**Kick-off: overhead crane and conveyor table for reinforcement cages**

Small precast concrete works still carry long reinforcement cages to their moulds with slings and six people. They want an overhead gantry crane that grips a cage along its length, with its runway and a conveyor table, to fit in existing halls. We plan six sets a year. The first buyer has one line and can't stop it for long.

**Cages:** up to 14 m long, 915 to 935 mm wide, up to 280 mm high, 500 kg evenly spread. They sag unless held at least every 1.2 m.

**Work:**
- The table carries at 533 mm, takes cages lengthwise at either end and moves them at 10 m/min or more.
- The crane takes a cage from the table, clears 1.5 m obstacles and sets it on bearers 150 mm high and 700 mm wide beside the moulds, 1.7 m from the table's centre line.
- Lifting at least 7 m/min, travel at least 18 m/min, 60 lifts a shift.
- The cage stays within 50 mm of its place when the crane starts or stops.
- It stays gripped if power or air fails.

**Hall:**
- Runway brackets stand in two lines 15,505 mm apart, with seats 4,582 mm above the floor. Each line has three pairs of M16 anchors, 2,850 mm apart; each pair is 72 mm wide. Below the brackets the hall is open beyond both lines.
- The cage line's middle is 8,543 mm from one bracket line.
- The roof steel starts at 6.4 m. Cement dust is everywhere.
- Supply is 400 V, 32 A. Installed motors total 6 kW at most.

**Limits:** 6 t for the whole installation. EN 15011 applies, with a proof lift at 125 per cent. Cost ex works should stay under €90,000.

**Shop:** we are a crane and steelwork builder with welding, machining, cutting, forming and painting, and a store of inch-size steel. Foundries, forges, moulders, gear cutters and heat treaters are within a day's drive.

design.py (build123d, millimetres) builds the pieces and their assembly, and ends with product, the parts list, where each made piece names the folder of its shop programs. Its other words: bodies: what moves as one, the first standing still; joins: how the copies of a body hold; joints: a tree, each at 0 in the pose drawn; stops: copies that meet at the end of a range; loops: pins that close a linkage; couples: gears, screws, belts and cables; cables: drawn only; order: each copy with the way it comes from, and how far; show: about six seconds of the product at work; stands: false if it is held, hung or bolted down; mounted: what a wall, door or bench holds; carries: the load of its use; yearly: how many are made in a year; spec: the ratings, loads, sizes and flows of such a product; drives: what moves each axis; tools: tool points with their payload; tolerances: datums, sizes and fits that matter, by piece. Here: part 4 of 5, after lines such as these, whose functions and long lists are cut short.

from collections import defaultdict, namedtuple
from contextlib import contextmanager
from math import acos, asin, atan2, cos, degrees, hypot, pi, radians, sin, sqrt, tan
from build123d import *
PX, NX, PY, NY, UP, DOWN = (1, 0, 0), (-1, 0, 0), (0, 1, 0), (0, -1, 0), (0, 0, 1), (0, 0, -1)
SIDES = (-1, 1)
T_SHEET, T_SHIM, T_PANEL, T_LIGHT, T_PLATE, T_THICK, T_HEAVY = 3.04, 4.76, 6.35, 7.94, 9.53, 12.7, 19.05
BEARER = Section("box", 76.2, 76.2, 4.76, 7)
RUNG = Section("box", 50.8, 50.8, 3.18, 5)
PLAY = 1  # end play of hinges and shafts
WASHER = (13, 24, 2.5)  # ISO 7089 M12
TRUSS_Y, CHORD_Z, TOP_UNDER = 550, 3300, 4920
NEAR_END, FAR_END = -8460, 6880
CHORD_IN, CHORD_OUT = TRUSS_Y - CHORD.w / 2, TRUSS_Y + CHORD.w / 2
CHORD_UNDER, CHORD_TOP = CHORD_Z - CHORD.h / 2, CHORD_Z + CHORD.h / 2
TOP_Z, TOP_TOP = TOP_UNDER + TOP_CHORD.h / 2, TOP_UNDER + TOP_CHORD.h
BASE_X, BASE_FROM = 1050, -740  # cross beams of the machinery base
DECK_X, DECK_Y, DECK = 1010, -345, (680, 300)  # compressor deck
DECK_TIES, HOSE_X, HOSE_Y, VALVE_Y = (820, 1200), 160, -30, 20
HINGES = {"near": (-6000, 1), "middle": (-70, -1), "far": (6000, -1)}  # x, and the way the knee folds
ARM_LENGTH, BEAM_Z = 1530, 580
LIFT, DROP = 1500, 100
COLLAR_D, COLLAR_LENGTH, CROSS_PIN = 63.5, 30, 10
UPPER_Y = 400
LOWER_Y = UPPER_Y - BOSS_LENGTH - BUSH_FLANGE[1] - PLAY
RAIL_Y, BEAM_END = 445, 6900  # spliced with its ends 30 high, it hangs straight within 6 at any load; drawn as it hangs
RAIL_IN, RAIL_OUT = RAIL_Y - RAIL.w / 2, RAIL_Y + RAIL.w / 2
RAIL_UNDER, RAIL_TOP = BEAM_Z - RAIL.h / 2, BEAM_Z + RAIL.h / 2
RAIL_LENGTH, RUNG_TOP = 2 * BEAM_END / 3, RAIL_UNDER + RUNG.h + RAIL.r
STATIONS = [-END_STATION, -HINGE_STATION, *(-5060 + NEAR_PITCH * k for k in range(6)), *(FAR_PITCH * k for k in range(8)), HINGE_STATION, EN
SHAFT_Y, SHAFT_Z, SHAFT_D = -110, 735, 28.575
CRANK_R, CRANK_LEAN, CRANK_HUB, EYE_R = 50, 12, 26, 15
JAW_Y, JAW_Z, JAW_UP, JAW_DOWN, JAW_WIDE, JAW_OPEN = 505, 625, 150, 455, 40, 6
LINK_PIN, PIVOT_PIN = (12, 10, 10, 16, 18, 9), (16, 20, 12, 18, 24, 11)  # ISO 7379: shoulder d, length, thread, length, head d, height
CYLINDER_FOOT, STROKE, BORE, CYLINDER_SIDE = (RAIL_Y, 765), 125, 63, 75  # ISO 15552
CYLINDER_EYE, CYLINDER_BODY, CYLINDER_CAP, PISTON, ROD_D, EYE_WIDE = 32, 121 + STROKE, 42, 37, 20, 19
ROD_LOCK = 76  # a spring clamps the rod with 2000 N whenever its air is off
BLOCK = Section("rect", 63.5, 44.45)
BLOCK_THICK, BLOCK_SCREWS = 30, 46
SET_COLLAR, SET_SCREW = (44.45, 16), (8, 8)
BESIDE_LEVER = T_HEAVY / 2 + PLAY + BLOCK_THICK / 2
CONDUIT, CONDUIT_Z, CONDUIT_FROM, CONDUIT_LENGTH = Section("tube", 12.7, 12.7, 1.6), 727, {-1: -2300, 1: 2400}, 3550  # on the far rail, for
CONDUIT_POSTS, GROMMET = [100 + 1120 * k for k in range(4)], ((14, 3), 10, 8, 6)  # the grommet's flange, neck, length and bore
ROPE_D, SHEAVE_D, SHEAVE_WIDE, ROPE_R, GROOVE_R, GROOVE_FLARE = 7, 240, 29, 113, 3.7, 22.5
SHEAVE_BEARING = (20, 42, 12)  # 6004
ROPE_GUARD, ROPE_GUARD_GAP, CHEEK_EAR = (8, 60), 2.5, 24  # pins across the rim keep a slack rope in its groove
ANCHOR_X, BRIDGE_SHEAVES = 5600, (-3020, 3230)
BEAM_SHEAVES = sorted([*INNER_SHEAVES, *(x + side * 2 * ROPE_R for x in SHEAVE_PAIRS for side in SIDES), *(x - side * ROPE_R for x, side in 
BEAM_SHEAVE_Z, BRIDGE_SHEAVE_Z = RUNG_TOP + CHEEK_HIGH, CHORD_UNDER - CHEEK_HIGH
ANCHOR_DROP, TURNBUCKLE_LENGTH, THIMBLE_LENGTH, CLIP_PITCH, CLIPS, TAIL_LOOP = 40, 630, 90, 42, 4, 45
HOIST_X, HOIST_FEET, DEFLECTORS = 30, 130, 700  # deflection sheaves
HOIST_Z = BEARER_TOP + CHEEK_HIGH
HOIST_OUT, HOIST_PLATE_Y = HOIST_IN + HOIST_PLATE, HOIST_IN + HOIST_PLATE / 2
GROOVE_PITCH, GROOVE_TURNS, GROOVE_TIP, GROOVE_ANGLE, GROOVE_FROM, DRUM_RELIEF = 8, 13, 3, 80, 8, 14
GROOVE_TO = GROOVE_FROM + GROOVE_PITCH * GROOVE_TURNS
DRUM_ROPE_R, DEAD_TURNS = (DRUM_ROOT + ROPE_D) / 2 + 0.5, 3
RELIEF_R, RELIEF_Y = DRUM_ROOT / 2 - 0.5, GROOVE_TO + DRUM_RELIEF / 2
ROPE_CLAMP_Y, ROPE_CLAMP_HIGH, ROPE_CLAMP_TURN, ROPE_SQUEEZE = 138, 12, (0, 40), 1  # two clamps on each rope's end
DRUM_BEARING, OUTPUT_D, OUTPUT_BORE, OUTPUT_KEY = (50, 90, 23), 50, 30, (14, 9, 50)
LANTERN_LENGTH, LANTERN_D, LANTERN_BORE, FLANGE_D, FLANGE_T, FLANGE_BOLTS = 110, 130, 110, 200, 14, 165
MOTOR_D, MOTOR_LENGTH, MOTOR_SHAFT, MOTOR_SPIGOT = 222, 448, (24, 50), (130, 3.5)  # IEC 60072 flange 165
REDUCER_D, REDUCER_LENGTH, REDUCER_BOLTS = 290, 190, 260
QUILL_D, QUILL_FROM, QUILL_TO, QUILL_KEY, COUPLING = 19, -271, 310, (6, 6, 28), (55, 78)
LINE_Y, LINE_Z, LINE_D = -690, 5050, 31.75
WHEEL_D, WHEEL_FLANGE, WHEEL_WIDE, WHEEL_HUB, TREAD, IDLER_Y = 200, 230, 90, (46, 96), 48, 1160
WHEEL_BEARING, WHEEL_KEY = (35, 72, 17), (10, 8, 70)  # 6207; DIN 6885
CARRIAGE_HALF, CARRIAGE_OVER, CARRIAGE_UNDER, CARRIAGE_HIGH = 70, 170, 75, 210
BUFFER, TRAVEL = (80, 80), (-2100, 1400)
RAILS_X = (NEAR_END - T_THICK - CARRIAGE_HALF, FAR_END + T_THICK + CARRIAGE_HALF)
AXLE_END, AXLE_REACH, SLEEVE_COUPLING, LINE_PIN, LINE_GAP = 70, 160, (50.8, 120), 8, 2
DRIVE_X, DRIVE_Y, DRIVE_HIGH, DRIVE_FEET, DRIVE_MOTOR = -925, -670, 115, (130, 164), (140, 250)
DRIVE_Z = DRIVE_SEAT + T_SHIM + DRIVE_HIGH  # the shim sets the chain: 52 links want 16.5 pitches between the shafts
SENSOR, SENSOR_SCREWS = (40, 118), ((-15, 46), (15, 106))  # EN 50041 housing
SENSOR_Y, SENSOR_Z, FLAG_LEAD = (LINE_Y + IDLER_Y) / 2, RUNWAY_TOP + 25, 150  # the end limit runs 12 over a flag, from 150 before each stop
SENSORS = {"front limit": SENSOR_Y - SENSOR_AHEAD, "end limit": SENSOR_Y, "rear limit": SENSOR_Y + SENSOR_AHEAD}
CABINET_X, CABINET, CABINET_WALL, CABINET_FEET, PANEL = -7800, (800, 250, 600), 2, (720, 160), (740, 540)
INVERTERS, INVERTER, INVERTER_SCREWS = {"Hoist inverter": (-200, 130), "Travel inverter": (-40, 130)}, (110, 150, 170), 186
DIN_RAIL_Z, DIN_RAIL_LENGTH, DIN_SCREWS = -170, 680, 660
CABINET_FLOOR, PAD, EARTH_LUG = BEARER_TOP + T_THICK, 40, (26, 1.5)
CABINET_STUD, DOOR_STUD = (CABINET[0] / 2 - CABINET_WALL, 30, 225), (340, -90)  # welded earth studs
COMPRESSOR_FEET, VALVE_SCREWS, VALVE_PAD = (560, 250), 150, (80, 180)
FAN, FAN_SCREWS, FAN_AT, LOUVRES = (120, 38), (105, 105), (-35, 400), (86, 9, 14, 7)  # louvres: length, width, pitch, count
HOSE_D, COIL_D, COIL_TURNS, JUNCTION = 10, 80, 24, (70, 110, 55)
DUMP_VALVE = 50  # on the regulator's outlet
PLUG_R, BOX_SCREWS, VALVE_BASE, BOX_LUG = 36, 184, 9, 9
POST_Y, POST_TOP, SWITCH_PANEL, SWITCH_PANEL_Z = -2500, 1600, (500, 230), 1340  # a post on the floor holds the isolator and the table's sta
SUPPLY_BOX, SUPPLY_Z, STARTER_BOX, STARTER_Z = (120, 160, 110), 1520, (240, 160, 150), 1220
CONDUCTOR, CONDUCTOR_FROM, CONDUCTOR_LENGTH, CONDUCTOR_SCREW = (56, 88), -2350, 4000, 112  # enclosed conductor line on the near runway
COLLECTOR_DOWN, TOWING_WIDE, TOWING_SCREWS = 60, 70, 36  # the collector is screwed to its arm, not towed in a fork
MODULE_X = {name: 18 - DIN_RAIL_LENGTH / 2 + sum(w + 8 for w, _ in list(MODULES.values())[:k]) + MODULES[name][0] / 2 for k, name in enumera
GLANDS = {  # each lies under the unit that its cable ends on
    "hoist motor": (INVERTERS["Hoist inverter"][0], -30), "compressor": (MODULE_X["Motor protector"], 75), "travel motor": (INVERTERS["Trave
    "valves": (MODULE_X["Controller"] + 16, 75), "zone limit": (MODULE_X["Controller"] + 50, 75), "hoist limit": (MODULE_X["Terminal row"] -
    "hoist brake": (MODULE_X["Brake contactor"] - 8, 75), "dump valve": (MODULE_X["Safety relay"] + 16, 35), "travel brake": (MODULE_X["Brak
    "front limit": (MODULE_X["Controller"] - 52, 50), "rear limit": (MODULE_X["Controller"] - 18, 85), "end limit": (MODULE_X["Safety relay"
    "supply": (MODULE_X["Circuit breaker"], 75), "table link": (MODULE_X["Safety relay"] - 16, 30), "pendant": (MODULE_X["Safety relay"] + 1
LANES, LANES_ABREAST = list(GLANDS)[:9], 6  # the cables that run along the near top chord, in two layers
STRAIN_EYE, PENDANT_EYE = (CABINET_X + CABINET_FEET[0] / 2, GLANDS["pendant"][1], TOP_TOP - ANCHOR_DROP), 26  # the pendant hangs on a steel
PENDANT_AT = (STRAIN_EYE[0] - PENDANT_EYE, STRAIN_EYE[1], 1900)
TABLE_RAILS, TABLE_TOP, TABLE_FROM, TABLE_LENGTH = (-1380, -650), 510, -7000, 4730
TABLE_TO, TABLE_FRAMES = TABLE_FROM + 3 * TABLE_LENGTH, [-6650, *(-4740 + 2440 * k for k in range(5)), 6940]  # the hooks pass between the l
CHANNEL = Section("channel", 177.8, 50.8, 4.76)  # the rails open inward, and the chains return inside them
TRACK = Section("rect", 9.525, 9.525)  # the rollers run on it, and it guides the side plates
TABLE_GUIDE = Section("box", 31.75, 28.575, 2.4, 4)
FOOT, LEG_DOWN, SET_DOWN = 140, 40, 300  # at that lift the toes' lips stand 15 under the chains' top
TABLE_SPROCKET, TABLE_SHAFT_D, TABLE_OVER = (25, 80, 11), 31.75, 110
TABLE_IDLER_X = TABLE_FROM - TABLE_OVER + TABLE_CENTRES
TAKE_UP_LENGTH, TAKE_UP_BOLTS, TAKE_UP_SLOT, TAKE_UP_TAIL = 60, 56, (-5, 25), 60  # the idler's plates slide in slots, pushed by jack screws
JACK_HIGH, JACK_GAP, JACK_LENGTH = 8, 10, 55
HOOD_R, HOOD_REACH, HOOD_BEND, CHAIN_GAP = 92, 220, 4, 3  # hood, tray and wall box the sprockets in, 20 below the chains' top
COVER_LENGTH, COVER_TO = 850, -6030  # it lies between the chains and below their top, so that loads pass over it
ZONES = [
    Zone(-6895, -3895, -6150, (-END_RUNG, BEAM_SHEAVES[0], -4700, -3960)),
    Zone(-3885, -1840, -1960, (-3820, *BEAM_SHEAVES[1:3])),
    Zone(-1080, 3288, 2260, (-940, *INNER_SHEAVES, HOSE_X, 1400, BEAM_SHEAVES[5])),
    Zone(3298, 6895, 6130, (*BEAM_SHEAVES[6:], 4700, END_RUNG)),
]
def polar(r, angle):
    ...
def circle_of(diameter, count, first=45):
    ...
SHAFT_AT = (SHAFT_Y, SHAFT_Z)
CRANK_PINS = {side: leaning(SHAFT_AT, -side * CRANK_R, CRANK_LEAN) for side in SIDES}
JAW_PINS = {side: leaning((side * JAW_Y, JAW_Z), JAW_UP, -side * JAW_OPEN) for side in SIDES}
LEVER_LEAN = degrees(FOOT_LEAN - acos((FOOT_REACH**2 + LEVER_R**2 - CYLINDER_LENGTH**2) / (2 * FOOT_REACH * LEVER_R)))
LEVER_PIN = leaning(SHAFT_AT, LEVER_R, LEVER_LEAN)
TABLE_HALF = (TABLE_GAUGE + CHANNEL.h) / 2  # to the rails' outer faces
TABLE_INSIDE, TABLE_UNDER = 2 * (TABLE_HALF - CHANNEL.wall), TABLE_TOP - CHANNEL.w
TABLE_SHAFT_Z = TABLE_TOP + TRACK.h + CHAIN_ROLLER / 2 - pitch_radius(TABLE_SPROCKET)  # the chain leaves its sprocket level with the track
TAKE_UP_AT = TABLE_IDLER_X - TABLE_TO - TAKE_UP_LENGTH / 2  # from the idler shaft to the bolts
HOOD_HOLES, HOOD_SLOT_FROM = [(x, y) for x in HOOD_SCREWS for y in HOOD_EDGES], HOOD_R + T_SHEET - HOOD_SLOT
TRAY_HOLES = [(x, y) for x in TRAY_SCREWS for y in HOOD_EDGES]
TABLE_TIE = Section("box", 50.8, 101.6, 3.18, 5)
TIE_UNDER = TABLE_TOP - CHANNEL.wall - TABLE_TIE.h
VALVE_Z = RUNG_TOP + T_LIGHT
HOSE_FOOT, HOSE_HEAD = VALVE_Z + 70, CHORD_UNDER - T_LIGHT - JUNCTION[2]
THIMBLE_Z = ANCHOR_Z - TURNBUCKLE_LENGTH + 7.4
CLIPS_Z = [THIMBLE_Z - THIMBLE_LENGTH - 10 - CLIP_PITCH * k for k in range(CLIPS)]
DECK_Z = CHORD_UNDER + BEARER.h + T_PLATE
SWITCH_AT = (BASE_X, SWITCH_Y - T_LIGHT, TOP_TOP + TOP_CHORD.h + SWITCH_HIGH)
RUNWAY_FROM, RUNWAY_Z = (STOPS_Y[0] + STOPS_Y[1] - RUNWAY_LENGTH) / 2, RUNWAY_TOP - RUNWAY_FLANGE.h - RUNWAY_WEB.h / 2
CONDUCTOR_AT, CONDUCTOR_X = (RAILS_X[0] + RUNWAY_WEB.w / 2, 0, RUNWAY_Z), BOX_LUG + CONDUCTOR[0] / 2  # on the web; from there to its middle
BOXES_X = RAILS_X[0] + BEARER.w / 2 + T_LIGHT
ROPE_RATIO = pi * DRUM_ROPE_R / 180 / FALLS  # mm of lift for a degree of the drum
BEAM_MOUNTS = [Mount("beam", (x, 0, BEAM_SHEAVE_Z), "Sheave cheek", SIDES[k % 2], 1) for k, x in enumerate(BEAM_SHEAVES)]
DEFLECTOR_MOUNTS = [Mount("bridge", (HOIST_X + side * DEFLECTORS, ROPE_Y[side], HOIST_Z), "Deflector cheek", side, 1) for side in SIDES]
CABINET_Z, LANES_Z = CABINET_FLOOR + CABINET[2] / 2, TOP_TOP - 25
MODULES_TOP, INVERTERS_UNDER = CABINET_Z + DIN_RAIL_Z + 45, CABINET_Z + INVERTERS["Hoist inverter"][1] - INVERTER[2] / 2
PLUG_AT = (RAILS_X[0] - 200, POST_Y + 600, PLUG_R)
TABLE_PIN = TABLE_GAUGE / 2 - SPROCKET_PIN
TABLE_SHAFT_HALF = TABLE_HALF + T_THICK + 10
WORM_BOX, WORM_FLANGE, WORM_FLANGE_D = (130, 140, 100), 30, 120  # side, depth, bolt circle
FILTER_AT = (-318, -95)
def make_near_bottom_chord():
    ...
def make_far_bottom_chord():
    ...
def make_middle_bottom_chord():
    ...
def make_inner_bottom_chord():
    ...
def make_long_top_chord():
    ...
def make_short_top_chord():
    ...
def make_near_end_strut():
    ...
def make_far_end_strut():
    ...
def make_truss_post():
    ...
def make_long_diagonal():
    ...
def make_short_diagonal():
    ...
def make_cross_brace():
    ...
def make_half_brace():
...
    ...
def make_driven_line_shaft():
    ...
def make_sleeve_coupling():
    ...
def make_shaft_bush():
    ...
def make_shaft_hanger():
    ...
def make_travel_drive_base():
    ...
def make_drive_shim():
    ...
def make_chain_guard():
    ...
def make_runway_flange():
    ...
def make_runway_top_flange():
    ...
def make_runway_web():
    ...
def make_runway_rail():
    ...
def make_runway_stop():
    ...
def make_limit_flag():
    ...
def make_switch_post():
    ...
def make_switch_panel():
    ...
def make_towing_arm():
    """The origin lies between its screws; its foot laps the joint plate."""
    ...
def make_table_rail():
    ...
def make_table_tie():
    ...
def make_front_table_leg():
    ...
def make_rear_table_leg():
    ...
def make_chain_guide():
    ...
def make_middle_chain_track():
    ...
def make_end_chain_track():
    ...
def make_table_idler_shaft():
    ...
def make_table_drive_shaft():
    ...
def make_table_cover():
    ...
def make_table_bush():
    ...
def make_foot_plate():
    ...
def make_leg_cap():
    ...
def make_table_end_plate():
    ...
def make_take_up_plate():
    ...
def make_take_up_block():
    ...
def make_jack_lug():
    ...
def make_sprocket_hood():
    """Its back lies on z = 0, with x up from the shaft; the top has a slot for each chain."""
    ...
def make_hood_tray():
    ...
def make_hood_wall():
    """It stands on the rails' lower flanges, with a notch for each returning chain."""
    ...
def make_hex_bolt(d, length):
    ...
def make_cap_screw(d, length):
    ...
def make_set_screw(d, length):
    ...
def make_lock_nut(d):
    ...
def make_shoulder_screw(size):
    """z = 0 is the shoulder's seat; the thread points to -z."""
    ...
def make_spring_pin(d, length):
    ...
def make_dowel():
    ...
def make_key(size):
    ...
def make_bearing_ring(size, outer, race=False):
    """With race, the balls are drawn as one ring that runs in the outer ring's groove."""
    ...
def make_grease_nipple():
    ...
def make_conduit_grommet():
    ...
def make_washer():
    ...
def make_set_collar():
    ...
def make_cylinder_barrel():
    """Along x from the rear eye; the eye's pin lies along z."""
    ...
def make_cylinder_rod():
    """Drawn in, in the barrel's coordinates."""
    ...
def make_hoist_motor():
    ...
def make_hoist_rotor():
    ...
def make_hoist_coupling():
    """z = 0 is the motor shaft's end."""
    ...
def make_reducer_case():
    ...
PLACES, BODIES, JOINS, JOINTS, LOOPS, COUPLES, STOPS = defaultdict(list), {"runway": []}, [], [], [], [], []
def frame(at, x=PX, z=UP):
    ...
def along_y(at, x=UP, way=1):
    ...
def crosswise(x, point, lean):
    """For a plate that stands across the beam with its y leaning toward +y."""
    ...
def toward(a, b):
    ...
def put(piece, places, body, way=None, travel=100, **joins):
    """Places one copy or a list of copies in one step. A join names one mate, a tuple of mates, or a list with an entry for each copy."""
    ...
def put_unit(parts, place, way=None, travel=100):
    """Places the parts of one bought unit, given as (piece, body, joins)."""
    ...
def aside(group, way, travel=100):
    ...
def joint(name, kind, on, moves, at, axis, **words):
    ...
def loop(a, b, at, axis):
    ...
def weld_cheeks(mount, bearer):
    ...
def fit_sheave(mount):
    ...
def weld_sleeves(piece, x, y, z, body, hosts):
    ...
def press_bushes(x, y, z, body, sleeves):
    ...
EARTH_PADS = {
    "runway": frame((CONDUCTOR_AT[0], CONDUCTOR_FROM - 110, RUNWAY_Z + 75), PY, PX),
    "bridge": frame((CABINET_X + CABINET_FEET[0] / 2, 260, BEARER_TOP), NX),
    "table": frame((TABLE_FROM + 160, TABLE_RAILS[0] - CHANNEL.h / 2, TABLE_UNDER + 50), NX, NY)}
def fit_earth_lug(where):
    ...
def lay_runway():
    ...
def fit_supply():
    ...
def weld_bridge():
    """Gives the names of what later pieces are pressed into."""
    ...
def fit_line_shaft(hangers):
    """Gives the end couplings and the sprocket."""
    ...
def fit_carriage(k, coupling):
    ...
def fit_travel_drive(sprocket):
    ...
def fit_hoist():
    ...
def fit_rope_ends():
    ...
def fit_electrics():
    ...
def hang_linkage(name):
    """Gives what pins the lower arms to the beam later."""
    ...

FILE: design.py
def weld_beam():
    rails = []

    def weld_rail(side):
        middle = put("Middle beam rail", frame((-RAIL_LENGTH / 2, side * RAIL_Y, BEAM_Z)), "beam")
        ends = [put("End beam rail", frame((way * RAIL_LENGTH / 2, side * RAIL_Y, BEAM_Z), (way, 0, 0)), "beam", (way, 0, 0), weld=middle) for way in SIDES]
        rails.append([ends[0], middle, ends[1]])

    def rail(k, x):
        return rails[k][(x > -RAIL_LENGTH / 2) + (x > RAIL_LENGTH / 2)]

    weld_rail(-1)
    rungs_x = sorted(x for zone in ZONES for x in (*zone.bearings, zone.lever + BESIDE_LEVER))
    rungs = dict(zip(rungs_x, put("Beam rung", [frame((x, -RAIL_IN, RUNG_TOP - RUNG.h / 2), PY) for x in rungs_x], "beam", PY, weld=[rail(0, x) for x in rungs_x])))
    with aside("far beam rail", PY):
        weld_rail(1)
    JOINS.extend([rung, rail(1, x), "weld"] for x, rung in rungs.items())
    for mount in BEAM_MOUNTS:
        weld_cheeks(mount, rungs[mount.at[0]])
    put("Bearing post", [frame((x, SHAFT_Y, RUNG_TOP), UP, NX) for x in rungs_x], "beam", UP, weld=[rungs[x] for x in rungs_x])
    for way, start in CONDUIT_FROM.items():
        posts_x = [start + way * x for x in CONDUIT_POSTS]
        posts = put("Conduit post", [frame((x, RAIL_Y, RAIL_TOP), UP, NX) for x in posts_x], "beam", UP, weld=[rail(1, x) for x in posts_x])
        conduit = put("Sensor conduit", frame((start, RAIL_Y, CONDUIT_Z), (way, 0, 0)), "beam", UP, weld=tuple(posts))
        for x, out in ((start, -way), (start + way * CONDUIT_LENGTH, way)):
            put("Conduit grommet", frame((x, RAIL_Y, CONDUIT_Z), UP, (-out, 0, 0)), "beam", (out, 0, 0), 15, press=conduit)
    put("Valve pad", frame((HOSE_X, VALVE_Y, RUNG_TOP)), "beam", UP, weld=rungs[HOSE_X])
    for k, side in enumerate(SIDES):
        lugs = [frame((x - 1.5 * T_HEAVY - 0.5, side * JAW_Y, JAW_Z), (0, 0, -side), PX) for x in STATIONS]
        put("Pivot lug", lugs, "beam", (0, side, 0), weld=[rail(k, x - T_HEAVY) for x in STATIONS])
    put("Cylinder lug", [crosswise(zone.lever - T_HEAVY / 2, CYLINDER_FOOT, 0) for zone in ZONES], "beam", UP, weld=[rail(1, zone.lever) for zone in ZONES])
    sleeves = {name: list(weld_sleeves("Rail sleeve", x, LOWER_Y, BEAM_Z, "beam", (rail(0, x), rail(1, x)))) for name, (x, _) in HINGES.items()}
    for name, (x, _) in HINGES.items():
        press_bushes(x, LOWER_Y, BEAM_Z, "beam", sleeves[name])


def fit_zone(letter, zone):
    """A shaft with its cranks, the hook levers and links of its stations, and its cylinder."""
    shaft, barrel, piston = f"gripper shaft {letter}", f"cylinder {letter}", f"piston {letter}"
    stations = [x for x in STATIONS if zone.start < x < zone.end]
    bearings = [*zone.bearings, zone.lever + BESIDE_LEVER]
    collar = bearings[-1] + BLOCK_THICK / 2 + PLAY
    lever_place = crosswise(zone.lever - T_HEAVY / 2, SHAFT_AT, LEVER_LEAN)
    c, s = polar(1, LEVER_LEAN)
    with aside(shaft, UP, 150):
        bar = put(f"Gripper shaft {letter}", frame((zone.start, *SHAFT_AT), PX, (0, c, -s)), shaft)
        threaded = [*((x, "Crank") for x in stations), *((x, "Bearing block") for x in bearings), (zone.lever, "Cylinder lever"), (collar, "Set collar")]
        cranks = []
        for x, piece in sorted(threaded):
            travel = round(zone.end - x + 40)
            if piece == "Crank":
                cranks.append(put(piece, crosswise(x - T_HEAVY / 2, SHAFT_AT, CRANK_LEAN), shaft, PX, travel))
            elif piece == "Bearing block":
                put(piece, frame((x - BLOCK_THICK / 2, *SHAFT_AT)), "beam", PX, travel)
            elif piece == "Set collar":
                put(piece, crosswise(x, SHAFT_AT, CRANK_LEAN), shaft, PX, travel)
            else:
                lever = put(piece, lever_place, shaft, PX, travel)
        put("Lever pin", frame((zone.lever, *SHAFT_AT), PX, (0, c, -s)), shaft, (0, c, -s), 70, press=(bar, lever))
        c, s = polar(1, CRANK_LEAN)
        put("Coupling pin", [frame((x, *SHAFT_AT), PX, (0, c, -s)) for x in stations], shaft, (0, c, -s), 60, press=[(bar, crank) for crank in cranks])
        put("Set screw M8x8, thread lock", frame((collar + SET_COLLAR[1] / 2, *SHAFT_AT), PX, (0, c, -s)) * Pos(0, 0, SHAFT_D / 2 + SET_SCREW[1]), shaft, (0, c, -s), 20)
    put("Screw M8x55, thread lock", [frame((x, SHAFT_Y + side * BLOCK_SCREWS / 2, SHAFT_Z + BLOCK.h / 2)) for x in bearings for side in SIDES], "beam", UP, 60)
    joint(shaft, "hinge", "beam", shaft, (zone.lever, *SHAFT_AT), PX)

    c, s = polar(1, JAW_OPEN)
    for side, hand, piece in zip(SIDES, ("near", "far"), ("Short link", "Long link")):
        jaws, links = ([f"{hand} {kind} {STATIONS.index(x) + 1}" for x in stations] for kind in ("hook", "link"))
        put("Hook lever", [frame((x + side * T_HEAVY / 2, side * JAW_Y, JAW_Z), (0, -side * c, -s), (-side, 0, 0)) for x in stations], jaws, (0, side, 0), 60)
        put("Pivot screw", [crosswise(x - T_HEAVY / 2 - 0.5, (side * JAW_Y, JAW_Z), 0) for x in stations], "beam", PX, 45)
        put(piece, [frame((x + T_HEAVY / 2 + 0.2, *CRANK_PINS[side]), toward(CRANK_PINS[side], JAW_PINS[side]), PX) for x in stations], links, [[5, 0, 0], [0, 60 * side, 0], [0, 0, 250]])
        put("Link screw", [crosswise(x + T_HEAVY / 2, CRANK_PINS[side], 0) for x in stations], shaft, PX, 28)
        put("Link screw", [crosswise(x + T_HEAVY / 2, JAW_PINS[side], 0) for x in stations], jaws, PX, 28)
        for x, jaw, link_body in zip(stations, jaws, links):
            joint(jaw, "hinge", "beam", jaw, (x, side * JAW_Y, JAW_Z), PX)
            joint(link_body, "hinge", shaft, link_body, (x + T_HEAVY / 2 + 5, *CRANK_PINS[side]), PX)
            loop(link_body, jaw, (x + T_HEAVY / 2 + 5, *JAW_PINS[side]), PX)

    face, stroke = zone.lever + T_HEAVY / 2, Vector(toward(CYLINDER_FOOT, LEVER_PIN)).normalized()
    plane = face + PIVOT_PIN[1] / 2
    parts = put_unit([("Air cylinder", barrel, {}), ("Piston rod", piston, {})], frame((plane, *CYLINDER_FOOT), stroke, PX), UP, 100)
    put("Pivot screw", [crosswise(face, CYLINDER_FOOT, 0), crosswise(face, LEVER_PIN, 0)], ["beam", shaft], PX, 45)
    joint(barrel, "hinge", "beam", barrel, (plane, *CYLINDER_FOOT), PX)
    joint(f"grip {letter}", "slide", barrel, piston, (plane, *CYLINDER_FOOT), stroke, range=[0, STROKE])
    loop(piston, shaft, (plane, *LEVER_PIN), PX)
    STOPS.extend({"joint": f"grip {letter}", "at": at, "between": parts} for at in (0, STROKE))


def build_beam():
    weld_beam()
    for mount in BEAM_MOUNTS:
        fit_sheave(mount)
    for letter, zone in zip("ABCD", ZONES):
        fit_zone(letter, zone)
    put("Valve terminal", frame((HOSE_X, VALVE_Y, VALVE_Z)), "beam", UP, 50)
    put("Screw M6x16", [frame((HOSE_X, VALVE_Y + side * VALVE_SCREWS / 2, VALVE_Z + VALVE_BASE)) for side in SIDES], "beam", UP, 25)


def weld_table():
    """Gives the three lengths of each rail."""
    front, rear = TABLE_RAILS
    middle, frames, rails = (front + rear) / 2, TABLE_FRAMES, {}
    starts, beside = [TABLE_FROM + k * TABLE_LENGTH for k in range(3)], (CHANNEL.h + BEARER.w) / 2

    def over(lengths):
        return [lengths[int((x - TABLE_FROM) // TABLE_LENGTH)] for x in frames]

    def stand_legs(piece, y):
        feet = put("Foot plate", [frame((x, y - beside, 0)) for x in frames], "runway", UP)
        return put(piece, [frame((x, y - beside, T_PLATE), UP, PX) for x in frames], "runway", UP, weld=feet)

    def weld_side(side, y):
        """A rail with its return guide and its track."""
        inward, rails[y] = (0, -side, 0), []
        for x in starts:
            rails[y].append(put("Table rail", frame((x, y + side * CHANNEL.h / 2, TABLE_TOP - CHANNEL.w / 2), PX, inward), "runway", PX if rails[y] else None, weld=tuple(rails[y][-1:])))
        for x, rail in zip(starts, rails[y]):
            put("Chain guide", frame((x, y, TABLE_UNDER + CHANNEL.wall + TABLE_GUIDE.h / 2)), "runway", inward, weld=rail)
        for piece, x, way, rail in zip(("End chain track", "Middle chain track", "End chain track"), (starts[1], *starts[1:]), (NX, PX, PX), rails[y]):
            put(piece, frame((x, y, TABLE_TOP + TRACK.h / 2), way), "runway", UP, weld=rail)

    front_legs, rear_legs = stand_legs("Front table leg", front), stand_legs("Rear table leg", rear)
    put("Leg cap", [frame((x, front - beside, TABLE_TOP - LEG_DOWN)) for x in frames], "runway", UP, weld=front_legs)
    with aside("table front", PY):
        weld_side(-1, front)
    ties = put("Table tie", [frame((x, middle - TABLE_INSIDE / 2, TIE_UNDER + TABLE_TIE.h / 2), PY) for x in frames], "runway", PY, weld=list(zip(over(rails[front]), rear_legs)))
    ends = [frame((x + way * 5, middle, TABLE_UNDER + CHANNEL.wall), (0, way, 0), (way, 0, 0)) for x, way in ((TABLE_FROM, 1), (TABLE_TO, -1))]
    walls = put("Hood wall", ends, "runway", PY, weld=rails[front][::2])
    with aside("table rear", PY, 150):
        weld_side(1, rear)
    JOINS.extend([piece, mate, "weld"] for piece, mate in zip(front_legs + ties + walls, over(rails[front]) + over(rails[rear]) + rails[rear][::2]))
    put("Table cover", frame((COVER_TO - COVER_LENGTH / 2, middle, TABLE_TOP)), "runway", UP, weld=(rails[front][0], rails[rear][0]))
    put("Earth pad", EARTH_PADS["table"], "runway", NY, weld=rails[front][0])
    return rails


def build_table():
    rails, middle = weld_table(), sum(TABLE_RAILS) / 2
    shafts, faces, seats = ((TABLE_FROM - TABLE_OVER, 1, "table drive"), (TABLE_IDLER_X, -1, "table idler")), {}, {}
    tail = TABLE_IDLER_X - TAKE_UP_AT - TAKE_UP_TAIL

    def side_plate(side, x, way):
        return along_y((x, middle + side * (TABLE_HALF + T_THICK / 2) + way * T_THICK / 2, TABLE_SHAFT_Z), (way, 0, 0), -way)

    for side, y in zip(SIDES, TABLE_RAILS):
        out = (0, side, 0)
        faces[side] = [frame((x, middle + side * TABLE_HALF, TABLE_SHAFT_Z), (way, 0, 0), out) for x, way, _ in shafts]
        seats[side] = put("Table end plate", side_plate(side, *shafts[0][:2]), "runway", out, weld=rails[y][0])
        put("Take-up block", frame((TABLE_TO, y, TABLE_SHAFT_Z), PX, (0, 0, side)), "runway", PX, weld=rails[y][-1])
        put("Jack lug", frame((tail - JACK_GAP, middle + side * (TABLE_HALF + JACK_HIGH), TABLE_SHAFT_Z), (0, 0, side), NX), "runway", out, weld=rails[y][-1])
    for side in SIDES:
        out, (driven, idle) = (0, side, 0), faces[side]
        put("Table bush", driven, "runway", (0, -side, 0), 30, press=seats[side])
        with aside(f"take-up {side + 2}", out, 60):
            seat = put("Take-up plate", side_plate(side, *shafts[1][:2]), "runway")
            put("Table bush", idle, "runway", (0, -side, 0), 30, press=seat)
        washers = [idle * Pos(TAKE_UP_AT, s * TAKE_UP_BOLTS / 2, T_THICK) for s in SIDES]
        put("Washer M12", washers, "runway", out, 20)
        put("Bolt M12x30", [place * Pos(0, 0, WASHER[2]) for place in washers], "runway", out, 35)
        put("Jack screw, thread lock", frame((tail - JACK_LENGTH, middle + side * (TABLE_HALF + JACK_HIGH), TABLE_SHAFT_Z), UP, NX), "runway", NX, 30)
    flange = faces[-1][0] * Pos(0, 0, T_THICK)
    _, output = put_unit([("Table gearmotor", "runway", {}), ("Table gearmotor output", "table drive", {})], flange, NY, 40)
    put("Bolt M8x25, thread lock", [flange * Pos(a, b, -T_THICK) * Rot(180, 0, 0) for a, b in circle_of(WORM_BOX[2], 4)], "runway", PY, 30)
    sprockets = {}
    for x, way, body in shafts:
        sprockets[body] = put("Table sprocket", [along_y((x, y, TABLE_SHAFT_Z), PX, side) for side, y in zip(SIDES, TABLE_RAILS)], body, UP, 180)
        shaft = put("Table drive shaft" if way > 0 else "Table idler shaft", frame((x, middle + TABLE_SHAFT_HALF, TABLE_SHAFT_Z), NY, PX), body, PY, 1050)
        put("Sprocket pin", [frame((x, middle + side * TABLE_PIN, TABLE_SHAFT_Z), UP, PX) for side in SIDES], body, (-way, 0, 0), 70, press=[(shaft, hub) for hub in sprockets[body]])
        if way > 0:
            put("Sprocket pin", flange * Pos(0, 0, WORM_BOX[1] + 15) * Rot(0, 90, 0), body, PX, 70, press=(shaft, output))
        joint(body, "hinge", "runway", body, (x, middle, TABLE_SHAFT_Z), PY)
    chains = put("Table chain", [frame((shafts[0][0], y, TABLE_SHAFT_Z), PX, NY) for y in TABLE_RAILS], "runway", "opened")
    for x, way, _ in shafts:
        hood = frame((x - way * (HOOD_R + T_SHEET), middle, TABLE_SHAFT_Z), UP, (way, 0, 0))
        tray = frame((x, middle, TABLE_UNDER - T_SHEET), (way, 0, 0))
        put("Sprocket hood", hood, "runway", UP, 200)
        put("Hood tray", tray, "runway", DOWN, 200)
        for place, holes, out in ((hood, HOOD_HOLES, (-way, 0, 0)), (tray, TRAY_HOLES, DOWN)):
            put("Screw M6x16", [place * Pos(a, b) * Rot(180, 0, 0) for a, b in holes], "runway", out, 20)
    fit_earth_lug("table")
    COUPLES.append({"follows": "table idler", "drive": "table drive", "between": [sprockets["table idler"][0], sprockets["table drive"][0]], "belt": chains[0]})


joint("travel", "slide", "runway", "bridge", (RAILS_X[0], 0, LINE_Z - WHEEL_D / 2), PY, range=list(TRAVEL), lifts_off=True, after={"drum": LIFT / ROPE_RATIO})
joint("hoist", "cord", "bridge", "beam", (HOSE_X, HOSE_Y, HOSE_HEAD), DOWN, range=[-LIFT, DROP])
lay_runway()
fit_supply()
build_table()
with aside("crane", UP, 400):
    shaft_hangers, chord_sleeves = weld_bridge()
    for hinge, (hinge_x, _) in HINGES.items():
        press_bushes(hinge_x, UPPER_Y, CHORD_Z, "bridge", chord_sleeves[hinge])
    end_couplings, line_sprocket = fit_line_shaft(shaft_hangers)
    for number, end_coupling in enumerate(end_couplings):
        fit_carriage(number, end_coupling)
    fit_travel_drive(line_sprocket)
    fit_hoist()
    fit_electrics()
    last_pins = [hang_linkage(hinge) for hinge in HINGES]
    with aside("beam", DOWN, 400):
        build_beam()
    for last_pin in last_pins:
        last_pin()
put("Bolt M8x20, thread lock", [frame((NEAR_END + T_PLATE, side * TOWING_SCREWS / 2, RUNWAY_Z - COLLECTOR_DOWN), UP, PX) for side in SIDES], "bridge", [[40, 0, 0], [0, 0, -500], [-600, 0, 0]])
fit_rope_ends()
put("Pendant", frame(PENDANT_AT), "pendant", DOWN)
joint("pendant", "ball", "bridge", "pendant", PENDANT_AT, UP, slack=True)
STOPS.extend({"joint": "travel", "at": at, "between": [f"Buffer-{k + 1}", f"Runway stop-{2 * k + 1}"]} for k, at in enumerate(TRAVEL))


# ================================================================ ropes, cables and air lines
def wrap(body, centre, radius, start, end, drift=0):
    """Points of a rope round a wheel whose axis lies along y; angles from +x toward +z."""
    count = max(round(abs(end - start) / 45), 1)
    way = 1 if end > start else -1
    for k in range(count + 1):
        c, s = polar(1, start + (end - start) * k / count)
        yield [body, [centre[0] + radius * c, centre[1] + drift * k / count, centre[2] + radius * s], [-way * s, 0, way * c]]


def hoist_rope(side):
    """From the drum over the deflection sheave, in four falls, round the thimble and back through the clips; then its clamped end and dead turns on the drum."""
    outward = BEAM_SHEAVES[3::-1] if side < 0 else BEAM_SHEAVES[4:]

    def turn(body, x, y, z, start, end):
        return wrap(body, (x, y, z), ROPE_R, *((start, end) if side > 0 else (180 - start, 180 - end)))

    rise = 0 if side < 0 else degrees(asin((DRUM_ROPE_R + ROPE_R) / DEFLECTORS))
    leaves, turns = (90, DEAD_TURNS) if side < 0 else (270 + rise, DEAD_TURNS + 0.5 + rise / 360)
    first = -side * (GROOVE_TO - GROOVE_PITCH / 2)
    last = first + side * GROOVE_PITCH * turns
    running = [next(wrap("bridge", (HOIST_X, last, HOIST_Z), DRUM_ROPE_R, leaves, leaves + 1))]
    running += turn("bridge", *DEFLECTOR_MOUNTS[side > 0].at, 90 + rise, 0)
    running += [*turn("beam", outward[0], 0, BEAM_SHEAVE_Z, 180, 270), *turn("beam", outward[1], 0, BEAM_SHEAVE_Z, 270, 360)]
    running += turn("bridge", BRIDGE_SHEAVES[side > 0], 0, BRIDGE_SHEAVE_Z, 180, 0)
    running += [*turn("beam", outward[2], 0, BEAM_SHEAVE_Z, 180, 270), *turn("beam", outward[3], 0, BEAM_SHEAVE_Z, 270, 360)]
    x, throat = side * ANCHOR_X, THIMBLE_Z - THIMBLE_LENGTH
    running += [["bridge", [x, y, z], way] for y, z, way in (*((0, z, UP) for z in CLIPS_Z[::-1]), (8.5, throat + 16, (0, 0.26, 0.97)), (24, THIMBLE_Z - 14, UP), (0, THIMBLE_Z + 18, NY), (-24, THIMBLE_Z - 14, DOWN), (-8.5, throat + 16, (0, 0.2, -0.98)))]
    running += [["bridge", [x, -ROPE_D, z], DOWN] for z in CLIPS_Z]
    running += wrap("bridge", (x + side * TAIL_LOOP, -ROPE_D, CLIPS_Z[-1] - 25), TAIL_LOOP, 90 + 90 * side, 90 + 360 * side)
    end, past = (HOIST_X, -side * RELIEF_Y, HOIST_Z), 110 + ROPE_CLAMP_TURN[-1]
    dead = list(wrap("drum", end, RELIEF_R + (ROPE_D - ROPE_SQUEEZE) / 2, 70, past))
    dead += list(wrap("drum", end, DRUM_ROPE_R, past, 450, first - end[1]))[1:-1]
    dead += wrap("drum", (HOIST_X, first, HOIST_Z), DRUM_ROPE_R, 90, 90 + 360 * turns, last - first)
    return [{"d": ROPE_D, "finish": "blackened steel", "through": points} for points in (running, dead)]


def laid(body, points, bend):
    """Points of a cable that runs straight between corners of that radius."""
    points = [Vector(p) for p in points]
    ways = [(b - a).normalized() for a, b in zip(points, points[1:])]
    out = [(points[0], ways[0])]
    for corner, before, after in zip(points[1:], ways, ways[1:]):
        out += [(corner - before * bend, before), (corner + after * bend, after)]
    return [[body, [round(v, 1) for v in at], [round(v, 3) for v in way]] for at, way in (*out, (points[-1], ways[-1]))]


def cable(d, body, *points, finish="black rubber"):
    return {"d": d, "finish": finish, "through": laid(body, points, 3.2 * d)}

def gland(name, z=None):
    """A point over or under the gland; without z, where its cable ends on the inverter or on the rail's unit."""
    x, y = GLANDS[name]
    return CABINET_X + x, y, z or (INVERTERS_UNDER if "motor" in name else CABINET_Z + DIN_RAIL_Z - 45)


def rising(name, x, z, *rest):
    """From the cabinet, on the brackets along the near top chord to x, then up or down to z."""
    layer, k = divmod(LANES.index(name), LANES_ABREAST)
    lane, level = 9 - CHORD_IN + 15 * k, LANES_Z + 11 * layer
    return gland(name), gland(name, level), (gland(name)[0], lane, level), (x, lane, level), (x, lane, z), *rest


def cabinet_wires():
    mains = [("Circuit breaker", "Main contactor"), ("Main contactor", "Second contactor"), ("Circuit breaker", "Power supply")]
    mains += [*(("Second contactor", load) for load in ("Motor protector", *INVERTERS)), *(("Brake contactor", inverter) for inverter in INVERTERS)]
    signals = [*(("Power supply", load) for load in ("Controller", "Safety relay")), *(("Controller", unit) for unit in ("Safety relay", "Terminal row", *INVERTERS))]
    signals += [("Safety relay", unit) for unit in ("Terminal row", "Main contactor", "Second contactor", "Brake contactor", *INVERTERS)]
    taken = defaultdict(int)

    def terminal(unit):
        taken[unit] += 1
        x, z = (INVERTERS[unit][0], INVERTERS_UNDER) if unit in INVERTERS else (MODULE_X[unit], MODULES_TOP)
        return CABINET_X + x - 24 + (5 if unit == "Safety relay" else 7) * taken[unit], z

    for links, y, d, finish in ((mains, 50, 6, "black plastic"), (signals, 72, 4, "dark blue plastic")):
        for k, link_ends in enumerate(links):
            (a, start), (b, end), z = *map(terminal, link_ends), MODULES_TOP + 25 + 9 * k
            yield cable(d, "bridge", (a, y, start), (a, y, z), (b, y, z), (b, y, end), finish=finish)
    a, b, z = CABINET_X + MODULE_X["Power supply"] + 18, CABINET_X + CABINET[0] / 2 - 30, CABINET_FLOOR + FAN_AT[1] - 20
    yield cable(4, "bridge", (a, 15, MODULES_TOP), (a, 15, MODULES_TOP + 72), (b - 60, 15, MODULES_TOP + 72), (b - 60, 60, z), (b, 60, z), (b, FAN_AT[0] + FAN[0] / 2, z), finish="dark blue plastic")


def earth_leads():
    def lead(body, *points):
        return cable(5, body, *points, finish="#7fae2a plastic")

    def to_lug(where, before=50):
        return [tuple((EARTH_PADS[where] * Pos(EARTH_LUG[0] + d, 0, T_THICK + 4)).position) for d in (before, 0)]

    x, top = CABINET_X + MODULE_X["Terminal row"], MODULES_TOP
    stud = (CABINET_X + CABINET_STUD[0] - 14, CABINET_STUD[1], CABINET_FLOOR + CABINET_STUD[2])
    yield lead("bridge", (x + 25, 80, top), (x + 25, 80, stud[2]), (x + 25, *stud[1:]), stud)
    stud = (CABINET_X + DOOR_STUD[0], 14 - CABINET[1] / 2, CABINET_Z + DOOR_STUD[1])
    yield lead("bridge", (x + 15, 80, top), (x + 15, 80, stud[2]), (x + 15, -40, stud[2]), (stud[0], -40, stud[2]), stud)
    lug = to_lug("bridge")
    low = gland("earth", TOP_TOP + 20)
    yield lead("bridge", gland("earth"), low, (lug[0][0], lug[0][1], low[2]), *lug)
    lug = to_lug("runway")
    yield lead("runway", (lug[0][0], CONDUCTOR_FROM, lug[0][2]), lug[1])
    lug = to_lug("table")
    x, y, z = TABLE_FROM - TABLE_OVER - 145, TABLE_RAILS[0] - CHANNEL.h / 2 - T_THICK - WORM_BOX[1] + 10, TABLE_SHAFT_Z + 30
    yield lead("runway", (x, y, z), (x, y - 70, z), (lug[0][0], y - 70, z), (lug[0][0], y - 70, lug[0][2]), *lug)


def air_lines():
    """To each cylinder: air for both ends and for the rod lock, and the sensors' lead."""
    ports = ((CYLINDER_CAP / 2, 8), (CYLINDER_BODY - CYLINDER_CAP / 2, 8), (CYLINDER_BODY + ROD_LOCK / 2, 6), (CYLINDER_BODY / 2, 5))
    for k, zone in enumerate(ZONES):
        x, stroke = zone.lever + T_HEAVY / 2 + PIVOT_PIN[1] / 2, Vector(toward(CYLINDER_FOOT, LEVER_PIN)).normalized()
        up, way = Vector(0, stroke.Z, -stroke.Y), 1 if zone.lever > HOSE_X else -1
        for n, (port, d) in enumerate(ports):
            y, z, mouth = VALVE_Y - 56 + 30.5 * k + 7 * n, RAIL_TOP - 37 + 8 * n, CONDUIT_FROM[way]
            side, end, off = RAIL_IN - 5 - 9 * (k % 2), x + way * (100 + 12 * n), HOSE_X + way * (150 - 10 * n - 45 * (k % 2))
            top = Vector(x, *CYLINDER_FOOT) + stroke * (CYLINDER_EYE + port) + up * (CYLINDER_SIDE / 2 + (14 if d > 5 else -2))
            last = [(end, side, z), (end, side, z + 100)]
            if d == 5 and abs(x) > abs(mouth):
                last = [(mouth - way * 60, side, z), (mouth - way * 60, side, CONDUIT_Z), (mouth - way * 25, RAIL_Y, CONDUIT_Z)]
                last += [(mouth + way * (CONDUIT_LENGTH + 25), RAIL_Y, CONDUIT_Z + rise) for rise in (0, 110)]
            points = laid("beam", [(HOSE_X + way * 35, y, z - 10), (off, y, z - 10), (off, side, z), *last], 3.2 * d)
            yield {"d": d, "finish": "black plastic", "through": [*points, [f"cylinder {'ABCD'[k]}", list(top), list(-up)]]}


def coiled_lead():
    """Air and 24 V in one self-retracting coil; its upper turns hang from the bridge, its lower ones stand on the beam."""
    top, pitch = HOSE_HEAD - 100, (HOSE_HEAD - HOSE_FOOT - 200) / COIL_TURNS
    points = [["bridge", [HOSE_X, HOSE_Y, HOSE_HEAD], list(DOWN)]]
    for k in range(4 * COIL_TURNS + 1):
        c, s, z = *polar(1, 90 * k), top - pitch * k / 4
        points.append(["bridge" if z > HOSE_FOOT + LIFT + 100 else "beam", [HOSE_X + COIL_D / 2 * c, HOSE_Y + COIL_D / 2 * s, z], [-s, c, -pitch / pi / COIL_D]])
    return {"d": HOSE_D, "finish": "dark grey plastic", "through": [*points, ["beam", [HOSE_X, HOSE_Y, HOSE_FOOT], list(DOWN)]]}


def supply_cables():
    """From the plug to the isolator, the table and, up the hall's column, the conductor line; from its collector to the cabinet."""
    x, side, feed = BOXES_X + 55, SUPPLY_BOX[1] / 2, CONDUCTOR_AT[0] + CONDUCTOR_X + 10
    yield cable(16, "runway", PLUG_AT, (x, *PLUG_AT[1:]), (x, PLUG_AT[1], SUPPLY_Z), (x, POST_Y - side, SUPPLY_Z))
    yield cable(16, "runway", (x, POST_Y, SUPPLY_Z - SUPPLY_BOX[0] / 2), (x, POST_Y, STARTER_Z + STARTER_BOX[0] / 2))
    yield cable(16, "runway", (x + 40, POST_Y - 50, SUPPLY_Z + SUPPLY_BOX[0] / 2), (x + 50, POST_Y - 50, RUNWAY_Z + 50), (feed, POST_Y - 50, RUNWAY_Z + 50), (feed, CONDUCTOR_FROM, RUNWAY_Z + 50))
    y = POST_Y + side + 35
    yield cable(9, "runway", (x + 15, POST_Y + side, STARTER_Z + 60), (x + 15, y, STARTER_Z + 60), (x + 15, y, RUNWAY_Z + 20), (feed, y, RUNWAY_Z + 20), (feed, CONDUCTOR_FROM, RUNWAY_Z + 20))
    box, y = TABLE_FROM - TABLE_OVER - 190, TABLE_RAILS[0] - CHANNEL.h / 2 - T_THICK - (WORM_BOX[1] + WORM_FLANGE) / 2
    yield cable(11, "runway", (x, POST_Y, STARTER_Z - STARTER_BOX[0] / 2), (x, POST_Y, 6), (x, y, 6), (box - 200, y, 6), (box - 200, y, TABLE_SHAFT_Z + 25), (box, y, TABLE_SHAFT_Z + 25))
    for name, d, y in (("supply", 16, 75), ("table link", 9, -65)):
        low = gland(name, RUNWAY_Z - COLLECTOR_DOWN)
        yield cable(d, "bridge", (NEAR_END, y, low[2]), low, gland(name))


def pendant_leads():
    """The wire carries the pendant, and its cable hangs slack beside it."""
    x, y, z = STRAIN_EYE
    eye = [["bridge", [x, y + dy, z - down], list(way)] for dy, down, way in ((-3, 90, UP), (-12, 15, UP), (0, 3, PY), (12, 15, DOWN), (0, 90, DOWN))]
    yield {"d": 3, "finish": "zinc steel", "through": [*eye, ["pendant", [x, y, PENDANT_AT[2] - 10], list(DOWN)]]}
    hanging = [["bridge", list(at), list(DOWN)] for at in (gland("pendant"), gland("pendant", z), (*PENDANT_AT[:2], z - 400))]
    yield {"d": 13, "finish": "black rubber", "through": [*hanging, ["pendant", list(PENDANT_AT), list(DOWN)]]}


def electric_cables():
    x, over = RAILS_X[0] - CARRIAGE_HALF - SENSOR[0] / 2, LINE_Z + CARRIAGE_HIGH - CARRIAGE_UNDER + 30
    for k, (name, y) in enumerate(SENSORS.items()):
        low, lane = gland(name, LANES_Z - 25 - 10 * k), 150 + 10 * k
        yield cable(7, "bridge", gland(name), low, (low[0], lane, low[2]), (NEAR_END + 60, lane, low[2]), (NEAR_END + 60, lane, over), (x, y, over), (x, y, SENSOR_Z + SENSOR[1] + 20))
    motor_y = -HOIST_OUT - LANTERN_LENGTH - 130
    yield cable(13, "bridge", *rising("hoist motor", HOIST_X - 300, HOIST_Z, (HOIST_X - 150, motor_y, HOIST_Z)))
    brake_y = -HOIST_OUT - LANTERN_LENGTH - MOTOR_LENGTH + 110
    yield cable(7, "bridge", *rising("hoist brake", HOIST_X - 330, HOIST_Z, (HOIST_X - 330, brake_y, HOIST_Z), (HOIST_X - MOTOR_D / 2, brake_y, HOIST_Z)))
    yield cable(7, "bridge", *rising("travel brake", -BASE_X - 225, DRIVE_Z, (-BASE_X - 225, DRIVE_Y + DRIVE_MOTOR[0] / 2, DRIVE_Z)))
    yield cable(11, "bridge", *rising("travel motor", -BASE_X - 200, DRIVE_Z + 85, (-BASE_X - 125, -CHORD_IN - 20, DRIVE_Z + 85), (-BASE_X - 125, DRIVE_Y + 40, DRIVE_Z + 85)))
    switch_y = HOIST_OUT + REDUCER_LENGTH + 45
    yield cable(9, "bridge", *rising("hoist limit", HOIST_X + 300, HOIST_Z + 200, (HOIST_X + 300, switch_y, HOIST_Z + 200), (HOIST_X + 300, switch_y, HOIST_Z), (HOIST_X + 100, switch_y, HOIST_Z)))
    yield cable(9, "bridge", *rising("zone limit", BASE_X - 150, SWITCH_AT[2] - 100, (BASE_X - 150, SWITCH_AT[1] - 45, SWITCH_AT[2] - 100), (BASE_X, SWITCH_AT[1] - 45, SWITCH_AT[2] - 100), (BASE_X, SWITCH_AT[1] - 45, SWITCH_AT[2] - 45)))
    yield cable(11, "bridge", *rising("compressor", DECK_X - 130, DECK_Z + 330, (DECK_X - 130, DECK_Y, DECK_Z + 330), (DECK_X - 130, DECK_Y, DECK_Z + 255)))
    yield cable(9, "bridge", *rising("valves", -150, CHORD_TOP + 60, (HOSE_X - 90, HOSE_Y, CHORD_TOP + 60), (HOSE_X - 90, HOSE_Y, HOSE_HEAD + 25), (HOSE_X - JUNCTION[0] / 2, HOSE_Y, HOSE_HEAD + 25)))
    x, y, z = DECK_X + FILTER_AT[0], DECK_Y + FILTER_AT[1], DECK_Z - T_PLATE - 155
    yield cable(HOSE_D, "bridge", (DECK_X - 260, DECK_Y, DECK_Z + 150), (x - 90, DECK_Y, DECK_Z + 150), (x - 90, DECK_Y, z), (x, DECK_Y, z), (x, y + 30, z), finish="black plastic")
    yield cable(7, "bridge", *rising("dump valve", x - 180, z + 55, (x - 130, y, z + 55), (x - 20 - DUMP_VALVE, y, z + 55)))
    yield cable(HOSE_D, "bridge", (x - 30 - DUMP_VALVE, y, z), (HOSE_X + 150, y, z), (HOSE_X + 150, HOSE_Y, HOSE_HEAD + 25), (HOSE_X + JUNCTION[0] / 2, HOSE_Y, HOSE_HEAD + 25), finish="black plastic")


def placed(piece, name):
    return [place * piece for place in PLACES[name]]


if __name__ == "__main__":
    assembly = Compound(children=[
        *placed(make_near_bottom_chord(), "Near bottom chord"),  # Near bottom chord
        *placed(make_far_bottom_chord(), "Far bottom chord"),  # Far bottom chord
        *placed(make_middle_bottom_chord(), "Middle bottom chord"),  # Middle bottom chord
        *placed(make_inner_bottom_chord(), "Inner bottom chord"),  # Inner bottom chord
        *placed(make_long_top_chord(), "Long top chord"),  # Long top chord
        *placed(make_short_top_chord(), "Short top chord"),  # Short top chord
        *placed(make_near_end_strut(), "Near end strut"),  # Near end strut
        *placed(make_far_end_strut(), "Far end strut"),  # Far end strut
        *placed(make_truss_post(), "Truss post"),  # Truss post
        *placed(make_long_diagonal(), "Long diagonal"),  # Long diagonal
        *placed(make_short_diagonal(), "Short diagonal"),  # Short diagonal
        *placed(make_cross_brace(), "Cross brace"),  # Cross brace
        *placed(make_half_brace(), "Half brace"),  # Half brace
        *placed(make_cross_tie(), "Cross tie"),  # Cross tie
        *placed(make_strut_tie(), "Strut tie"),  # Strut tie
        *placed(make_ladder_tie(), "Ladder tie"),  # Ladder tie
        *placed(make_cross_bearer(), "Cross bearer"),  # Cross bearer
        *placed(make_cabinet_pad(), "Cabinet pad"),  # Cabinet pad
        *placed(make_base_beam(), "Base beam"),  # Base beam
        *placed(make_short_base_beam(), "Short base beam"),  # Short base beam
        *placed(make_bearer_cap(), "Bearer cap"),  # Bearer cap
        *placed(make_base_beam_cap(), "Base beam cap"),  # Base beam cap
        *placed(make_hoist_side_plate(), "Hoist side plate"),  # Hoist side plate
        *placed(make_joint_plate(), "Joint plate"),  # Joint plate
        *placed(make_compressor_deck(), "Compressor deck"),  # Compressor deck
        *placed(make_anchor_lug(), "Anchor lug"),  # Anchor lug
        *placed(make_chord_sleeve(), "Chord sleeve"),  # Chord sleeve
        *placed(make_ladder_stile(), "Ladder stile"),  # Ladder stile
        *placed(make_ladder_rung(), "Ladder rung"),  # Ladder rung
        *placed(make_grab_rail(), "Grab rail"),  # Grab rail
        *placed(make_cable_bracket(), "Cable bracket"),  # Cable bracket
        *placed(make_switch_bracket(), "Switch bracket"),  # Switch bracket
        *placed(make_chain_guard(), "Chain guard"),  # Chain guard
        *placed(make_knee_guard(), "Knee guard"),  # Knee guard
        *placed(make_valve_pad(), "Valve pad"),  # Valve pad
        *placed(make_knee_arm(), "Knee arm"),  # Knee arm
        *placed(make_pinned_boss(), "Pinned boss"),  # Pinned boss
        *placed(make_knee_boss(), "Knee boss"),  # Knee boss
        *placed(make_end_beam_rail(), "End beam rail"),  # End beam rail
        *placed(make_middle_beam_rail(), "Middle beam rail"),  # Middle beam rail
        *placed(make_beam_rung(), "Beam rung"),  # Beam rung
        *placed(make_sensor_conduit(), "Sensor conduit"),  # Sensor conduit
        *placed(make_conduit_post(), "Conduit post"),  # Conduit post
        *placed(make_rail_sleeve(), "Rail sleeve"),  # Rail sleeve
        *placed(make_bearing_post(), "Bearing post"),  # Bearing post
        *placed(make_pivot_lug(), "Pivot lug"),  # Pivot lug
        *placed(make_cylinder_lug(), "Cylinder lug"),  # Cylinder lug
        *placed(make_hook_lever(), "Hook lever"),  # Hook lever
        *placed(make_short_link(), "Short link"),  # Short link
        *placed(make_long_link(), "Long link"),  # Long link
        *placed(make_crank(), "Crank"),  # Crank
        *placed(make_cylinder_lever(), "Cylinder lever"),  # Cylinder lever
        *placed(make_sheave_cheek(), "Sheave cheek"),  # Sheave cheek
        *placed(make_deflector_cheek(), "Deflector cheek"),  # Deflector cheek
        *placed(make_hoist_motor_plate(), "Hoist motor plate"),  # Hoist motor plate
        *placed(make_hoist_reducer_plate(), "Hoist reducer plate"),  # Hoist reducer plate
        *placed(make_shaft_hanger(), "Shaft hanger"),  # Shaft hanger
        *placed(make_travel_drive_base(), "Travel drive base"),  # Travel drive base
        *placed(make_carriage_inner_plate(), "Carriage inner plate"),  # Carriage inner plate
        *placed(make_carriage_outer_plate(), "Carriage outer plate"),  # Carriage outer plate
        *placed(make_carriage_top_plate(), "Carriage top plate"),  # Carriage top plate
        *placed(make_carriage_bottom_plate(), "Carriage bottom plate"),  # Carriage bottom plate
        *placed(make_buffer_plate(), "Buffer plate"),  # Buffer plate
        *placed(make_wheel_bearing_housing(), "Wheel bearing housing"),  # Wheel bearing housing
        *placed(make_sleeve_coupling(), "Sleeve coupling"),  # Sleeve coupling
        *placed(make_sheave(), "Sheave"),  # Sheave
        *placed(make_gripper_shaft_a(), "Gripper shaft A"),  # Gripper shaft A
        *placed(make_gripper_shaft_b(), "Gripper shaft B"),  # Gripper shaft B
        *placed(make_gripper_shaft_c(), "Gripper shaft C"),  # Gripper shaft C
        *placed(make_gripper_shaft_d(), "Gripper shaft D"),  # Gripper shaft D
        *placed(make_line_shaft(), "Line shaft"),  # Line shaft
        *placed(make_driven_line_shaft(), "Driven line shaft"),  # Driven line shaft
        *placed(make_upper_hinge_shaft(), "Upper hinge shaft"),  # Upper hinge shaft
        *placed(make_lower_hinge_shaft(), "Lower hinge shaft"),  # Lower hinge shaft
        *placed(make_knee_shaft(), "Knee shaft"),  # Knee shaft
        *placed(make_knee_brace(), "Knee brace"),  # Knee brace
        *placed(make_knee_guard_stay(), "Knee guard stay"),  # Knee guard stay
        *placed(make_chain_guide(), "Chain guide"),  # Chain guide
        *placed(make_middle_chain_track(), "Middle chain track"),  # Middle chain track
        *placed(make_end_chain_track(), "End chain track"),  # End chain track
        *placed(make_rope_drum(), "Rope drum"),  # Rope drum
        *placed(make_idle_drum_hub(), "Idle drum hub"),  # Idle drum hub
        *placed(make_driven_drum_hub(), "Driven drum hub"),  # Driven drum hub
        *placed(make_motor_lantern(), "Motor lantern"),  # Motor lantern
        *placed(make_knee_collar(), "Knee collar"),  # Knee collar
        *placed(make_sheave_axle(), "Sheave axle"),  # Sheave axle
        *placed(make_sheave_spacer(), "Sheave spacer"),  # Sheave spacer
        *placed(make_table_drive_shaft(), "Table drive shaft"),  # Table drive shaft
        *placed(make_table_idler_shaft(), "Table idler shaft"),  # Table idler shaft
        *placed(make_driven_axle(), "Driven axle"),  # Driven axle
        *placed(make_idle_axle(), "Idle axle"),  # Idle axle
        *placed(make_quill_shaft(), "Quill shaft"),  # Quill shaft
        *placed(make_travel_wheel(), "Travel wheel"),  # Travel wheel
        *placed(make_hinge_bush(), "Hinge bush"),  # Hinge bush
        *placed(make_bearing_block(), "Bearing block"),  # Bearing block
        *placed(make_guide_shoe(), "Guide shoe"),  # Guide shoe
        *placed(make_shaft_bush(), "Shaft bush"),  # Shaft bush
        *placed(make_table_bush(), "Table bush"),  # Table bush
        *placed(make_runway_flange(), "Runway flange"),  # Runway flange
        *placed(make_runway_top_flange(), "Runway top flange"),  # Runway top flange
        *placed(make_runway_web(), "Runway web"),  # Runway web
        *placed(make_runway_rail(), "Runway rail"),  # Runway rail
        *placed(make_runway_stop(), "Runway stop"),  # Runway stop
        *placed(make_table_rail(), "Table rail"),  # Table rail
        *placed(make_table_tie(), "Table tie"),  # Table tie
        *placed(make_front_table_leg(), "Front table leg"),  # Front table leg
        *placed(make_rear_table_leg(), "Rear table leg"),  # Rear table leg
        *placed(make_foot_plate(), "Foot plate"),  # Foot plate
        *placed(make_leg_cap(), "Leg cap"),  # Leg cap
        *placed(make_table_end_plate(), "Table end plate"),  # Table end plate
        *placed(make_table_cover(), "Table cover"),  # Table cover
        *placed(make_mounting_panel(), "Mounting panel"),  # Mounting panel
        *placed(make_rope_keeper(), "Rope keeper"),  # Rope keeper
        *placed(make_drive_shim(), "Drive shim"),  # Drive shim
        *placed(make_limit_flag(), "Limit flag"),  # Limit flag
        *placed(make_take_up_plate(), "Take-up plate"),  # Take-up plate
        *placed(make_take_up_block(), "Take-up block"),  # Take-up block
        *placed(make_jack_lug(), "Jack lug"),  # Jack lug
        *placed(make_sprocket_hood(), "Sprocket hood"),  # Sprocket hood
        *placed(make_hood_tray(), "Hood tray"),  # Hood tray
        *placed(make_hood_wall(), "Hood wall"),  # Hood wall
        *placed(make_switch_post(), "Switch post"),  # Switch post
        *placed(make_switch_panel(), "Switch panel"),  # Switch panel
        *placed(make_towing_arm(), "Towing arm"),  # Towing arm
        *placed(make_earth_pad(), "Earth pad"),  # Earth pad
        *placed(make_hex_bolt(8, 12), "Bolt M8x12, thread lock"),  # Bolt M8x12, thread lock
        *placed(make_hex_bolt(8, 20), "Bolt M8x20, thread lock"),  # Bolt M8x20, thread lock
        *placed(make_hex_bolt(8, 25), "Bolt M8x25, thread lock"),  # Bolt M8x25, thread lock
        *placed(make_hex_bolt(10, 25), "Bolt M10x25, thread lock"),  # Bolt M10x25, thread lock
        *placed(make_hex_bolt(10, 30), "Bolt M10x30, thread lock"),  # Bolt M10x30, thread lock
        *placed(make_hex_bolt(10, 35), "Bolt M10x35, thread lock"),  # Bolt M10x35, thread lock
        *placed(make_hex_bolt(12, 25), "Bolt M12x25, thread lock"),  # Bolt M12x25, thread lock
        *placed(make_hex_bolt(12, 30), "Bolt M12x30"),  # Bolt M12x30
        *placed(make_hex_bolt(12, 35), "Bolt M12x35, thread lock"),  # Bolt M12x35, thread lock
        *placed(make_hex_bolt(12, 50), "Bolt M12x50"),  # Bolt M12x50
        *placed(make_cap_screw(5, 8), "Screw M5x8, thread lock"),  # Screw M5x8, thread lock
        *placed(make_cap_screw(5, 10), "Screw M5x10, thread lock"),  # Screw M5x10, thread lock
        *placed(make_cap_screw(5, 12), "Screw M5x12"),  # Screw M5x12
        *placed(make_cap_screw(5, 50), "Screw M5x50"),  # Screw M5x50
        *placed(make_cap_screw(6, 16), "Screw M6x16"),  # Screw M6x16
        *placed(make_cap_screw(8, 55), "Screw M8x55, thread lock"),  # Screw M8x55, thread lock
        *placed(make_cap_screw(8, JACK_LENGTH), "Jack screw, thread lock"),  # Jack screw, thread lock
        *placed(make_washer(), "Washer M12"),  # Washer M12
        *placed(make_grease_nipple(), "Grease nipple"),  # Grease nipple
        *placed(make_conduit_grommet(), "Conduit grommet"),  # Conduit grommet
        *placed(make_set_screw(*SET_SCREW), "Set screw M8x8, thread lock"),  # Set screw M8x8, thread lock
        *placed(make_lock_nut(12), "Nut M12"),  # Nut M12
        *placed(make_lock_nut(20), "Axle nut"),  # Axle nut
        *placed(make_shoulder_screw(LINK_PIN), "Link screw"),  # Link screw
        *placed(make_shoulder_screw(PIVOT_PIN), "Pivot screw"),  # Pivot screw
        *placed(make_spring_pin(CROSS_PIN, 70), "Boss pin"),  # Boss pin
        *placed(make_spring_pin(CROSS_PIN, 60), "Sprocket pin"),  # Sprocket pin
        *placed(make_spring_pin(LINE_PIN, 60), "Lever pin"),  # Lever pin
        *placed(make_spring_pin(LINE_PIN, 50), "Coupling pin"),  # Coupling pin
        *placed(make_spring_pin(*ROPE_GUARD), "Rope guard pin"),  # Rope guard pin
        *placed(make_dowel(), "Dowel"),  # Dowel
        *placed(make_key(WHEEL_KEY), "Wheel key"),  # Wheel key
        *placed(make_key(QUILL_KEY), "Quill key"),  # Quill key
        *placed(make_set_collar(), "Set collar"),  # Set collar
        *placed(make_bearing_ring(SHEAVE_BEARING, True), "Sheave bearing outer ring"),  # Sheave bearing outer ring
        *placed(make_bearing_ring(SHEAVE_BEARING, False), "Sheave bearing inner ring"),  # Sheave bearing inner ring
        *placed(make_bearing_ring(WHEEL_BEARING, True, race=True), "Wheel bearing outer ring"),  # Wheel bearing outer ring
        *placed(make_bearing_ring(WHEEL_BEARING, False, race=True), "Wheel bearing inner ring"),  # Wheel bearing inner ring
        *placed(make_bearing_ring(DRUM_BEARING, True, race=True), "Drum bearing outer ring"),  # Drum bearing outer ring
        *placed(make_bearing_ring(DRUM_BEARING, False, race=True), "Drum bearing inner ring"),  # Drum bearing inner ring
        *placed(make_cylinder_barrel(), "Air cylinder"),  # Air cylinder
        *placed(make_cylinder_rod(), "Piston rod"),  # Piston rod
        *placed(make_hoist_motor(), "Hoist motor"),  # Hoist motor
        *placed(make_hoist_rotor(), "Hoist motor rotor"),  # Hoist motor rotor
        *placed(make_hoist_coupling(), "Hoist coupling"),  # Hoist coupling
        *placed(make_reducer_case(), "Hoist reducer"),  # Hoist reducer
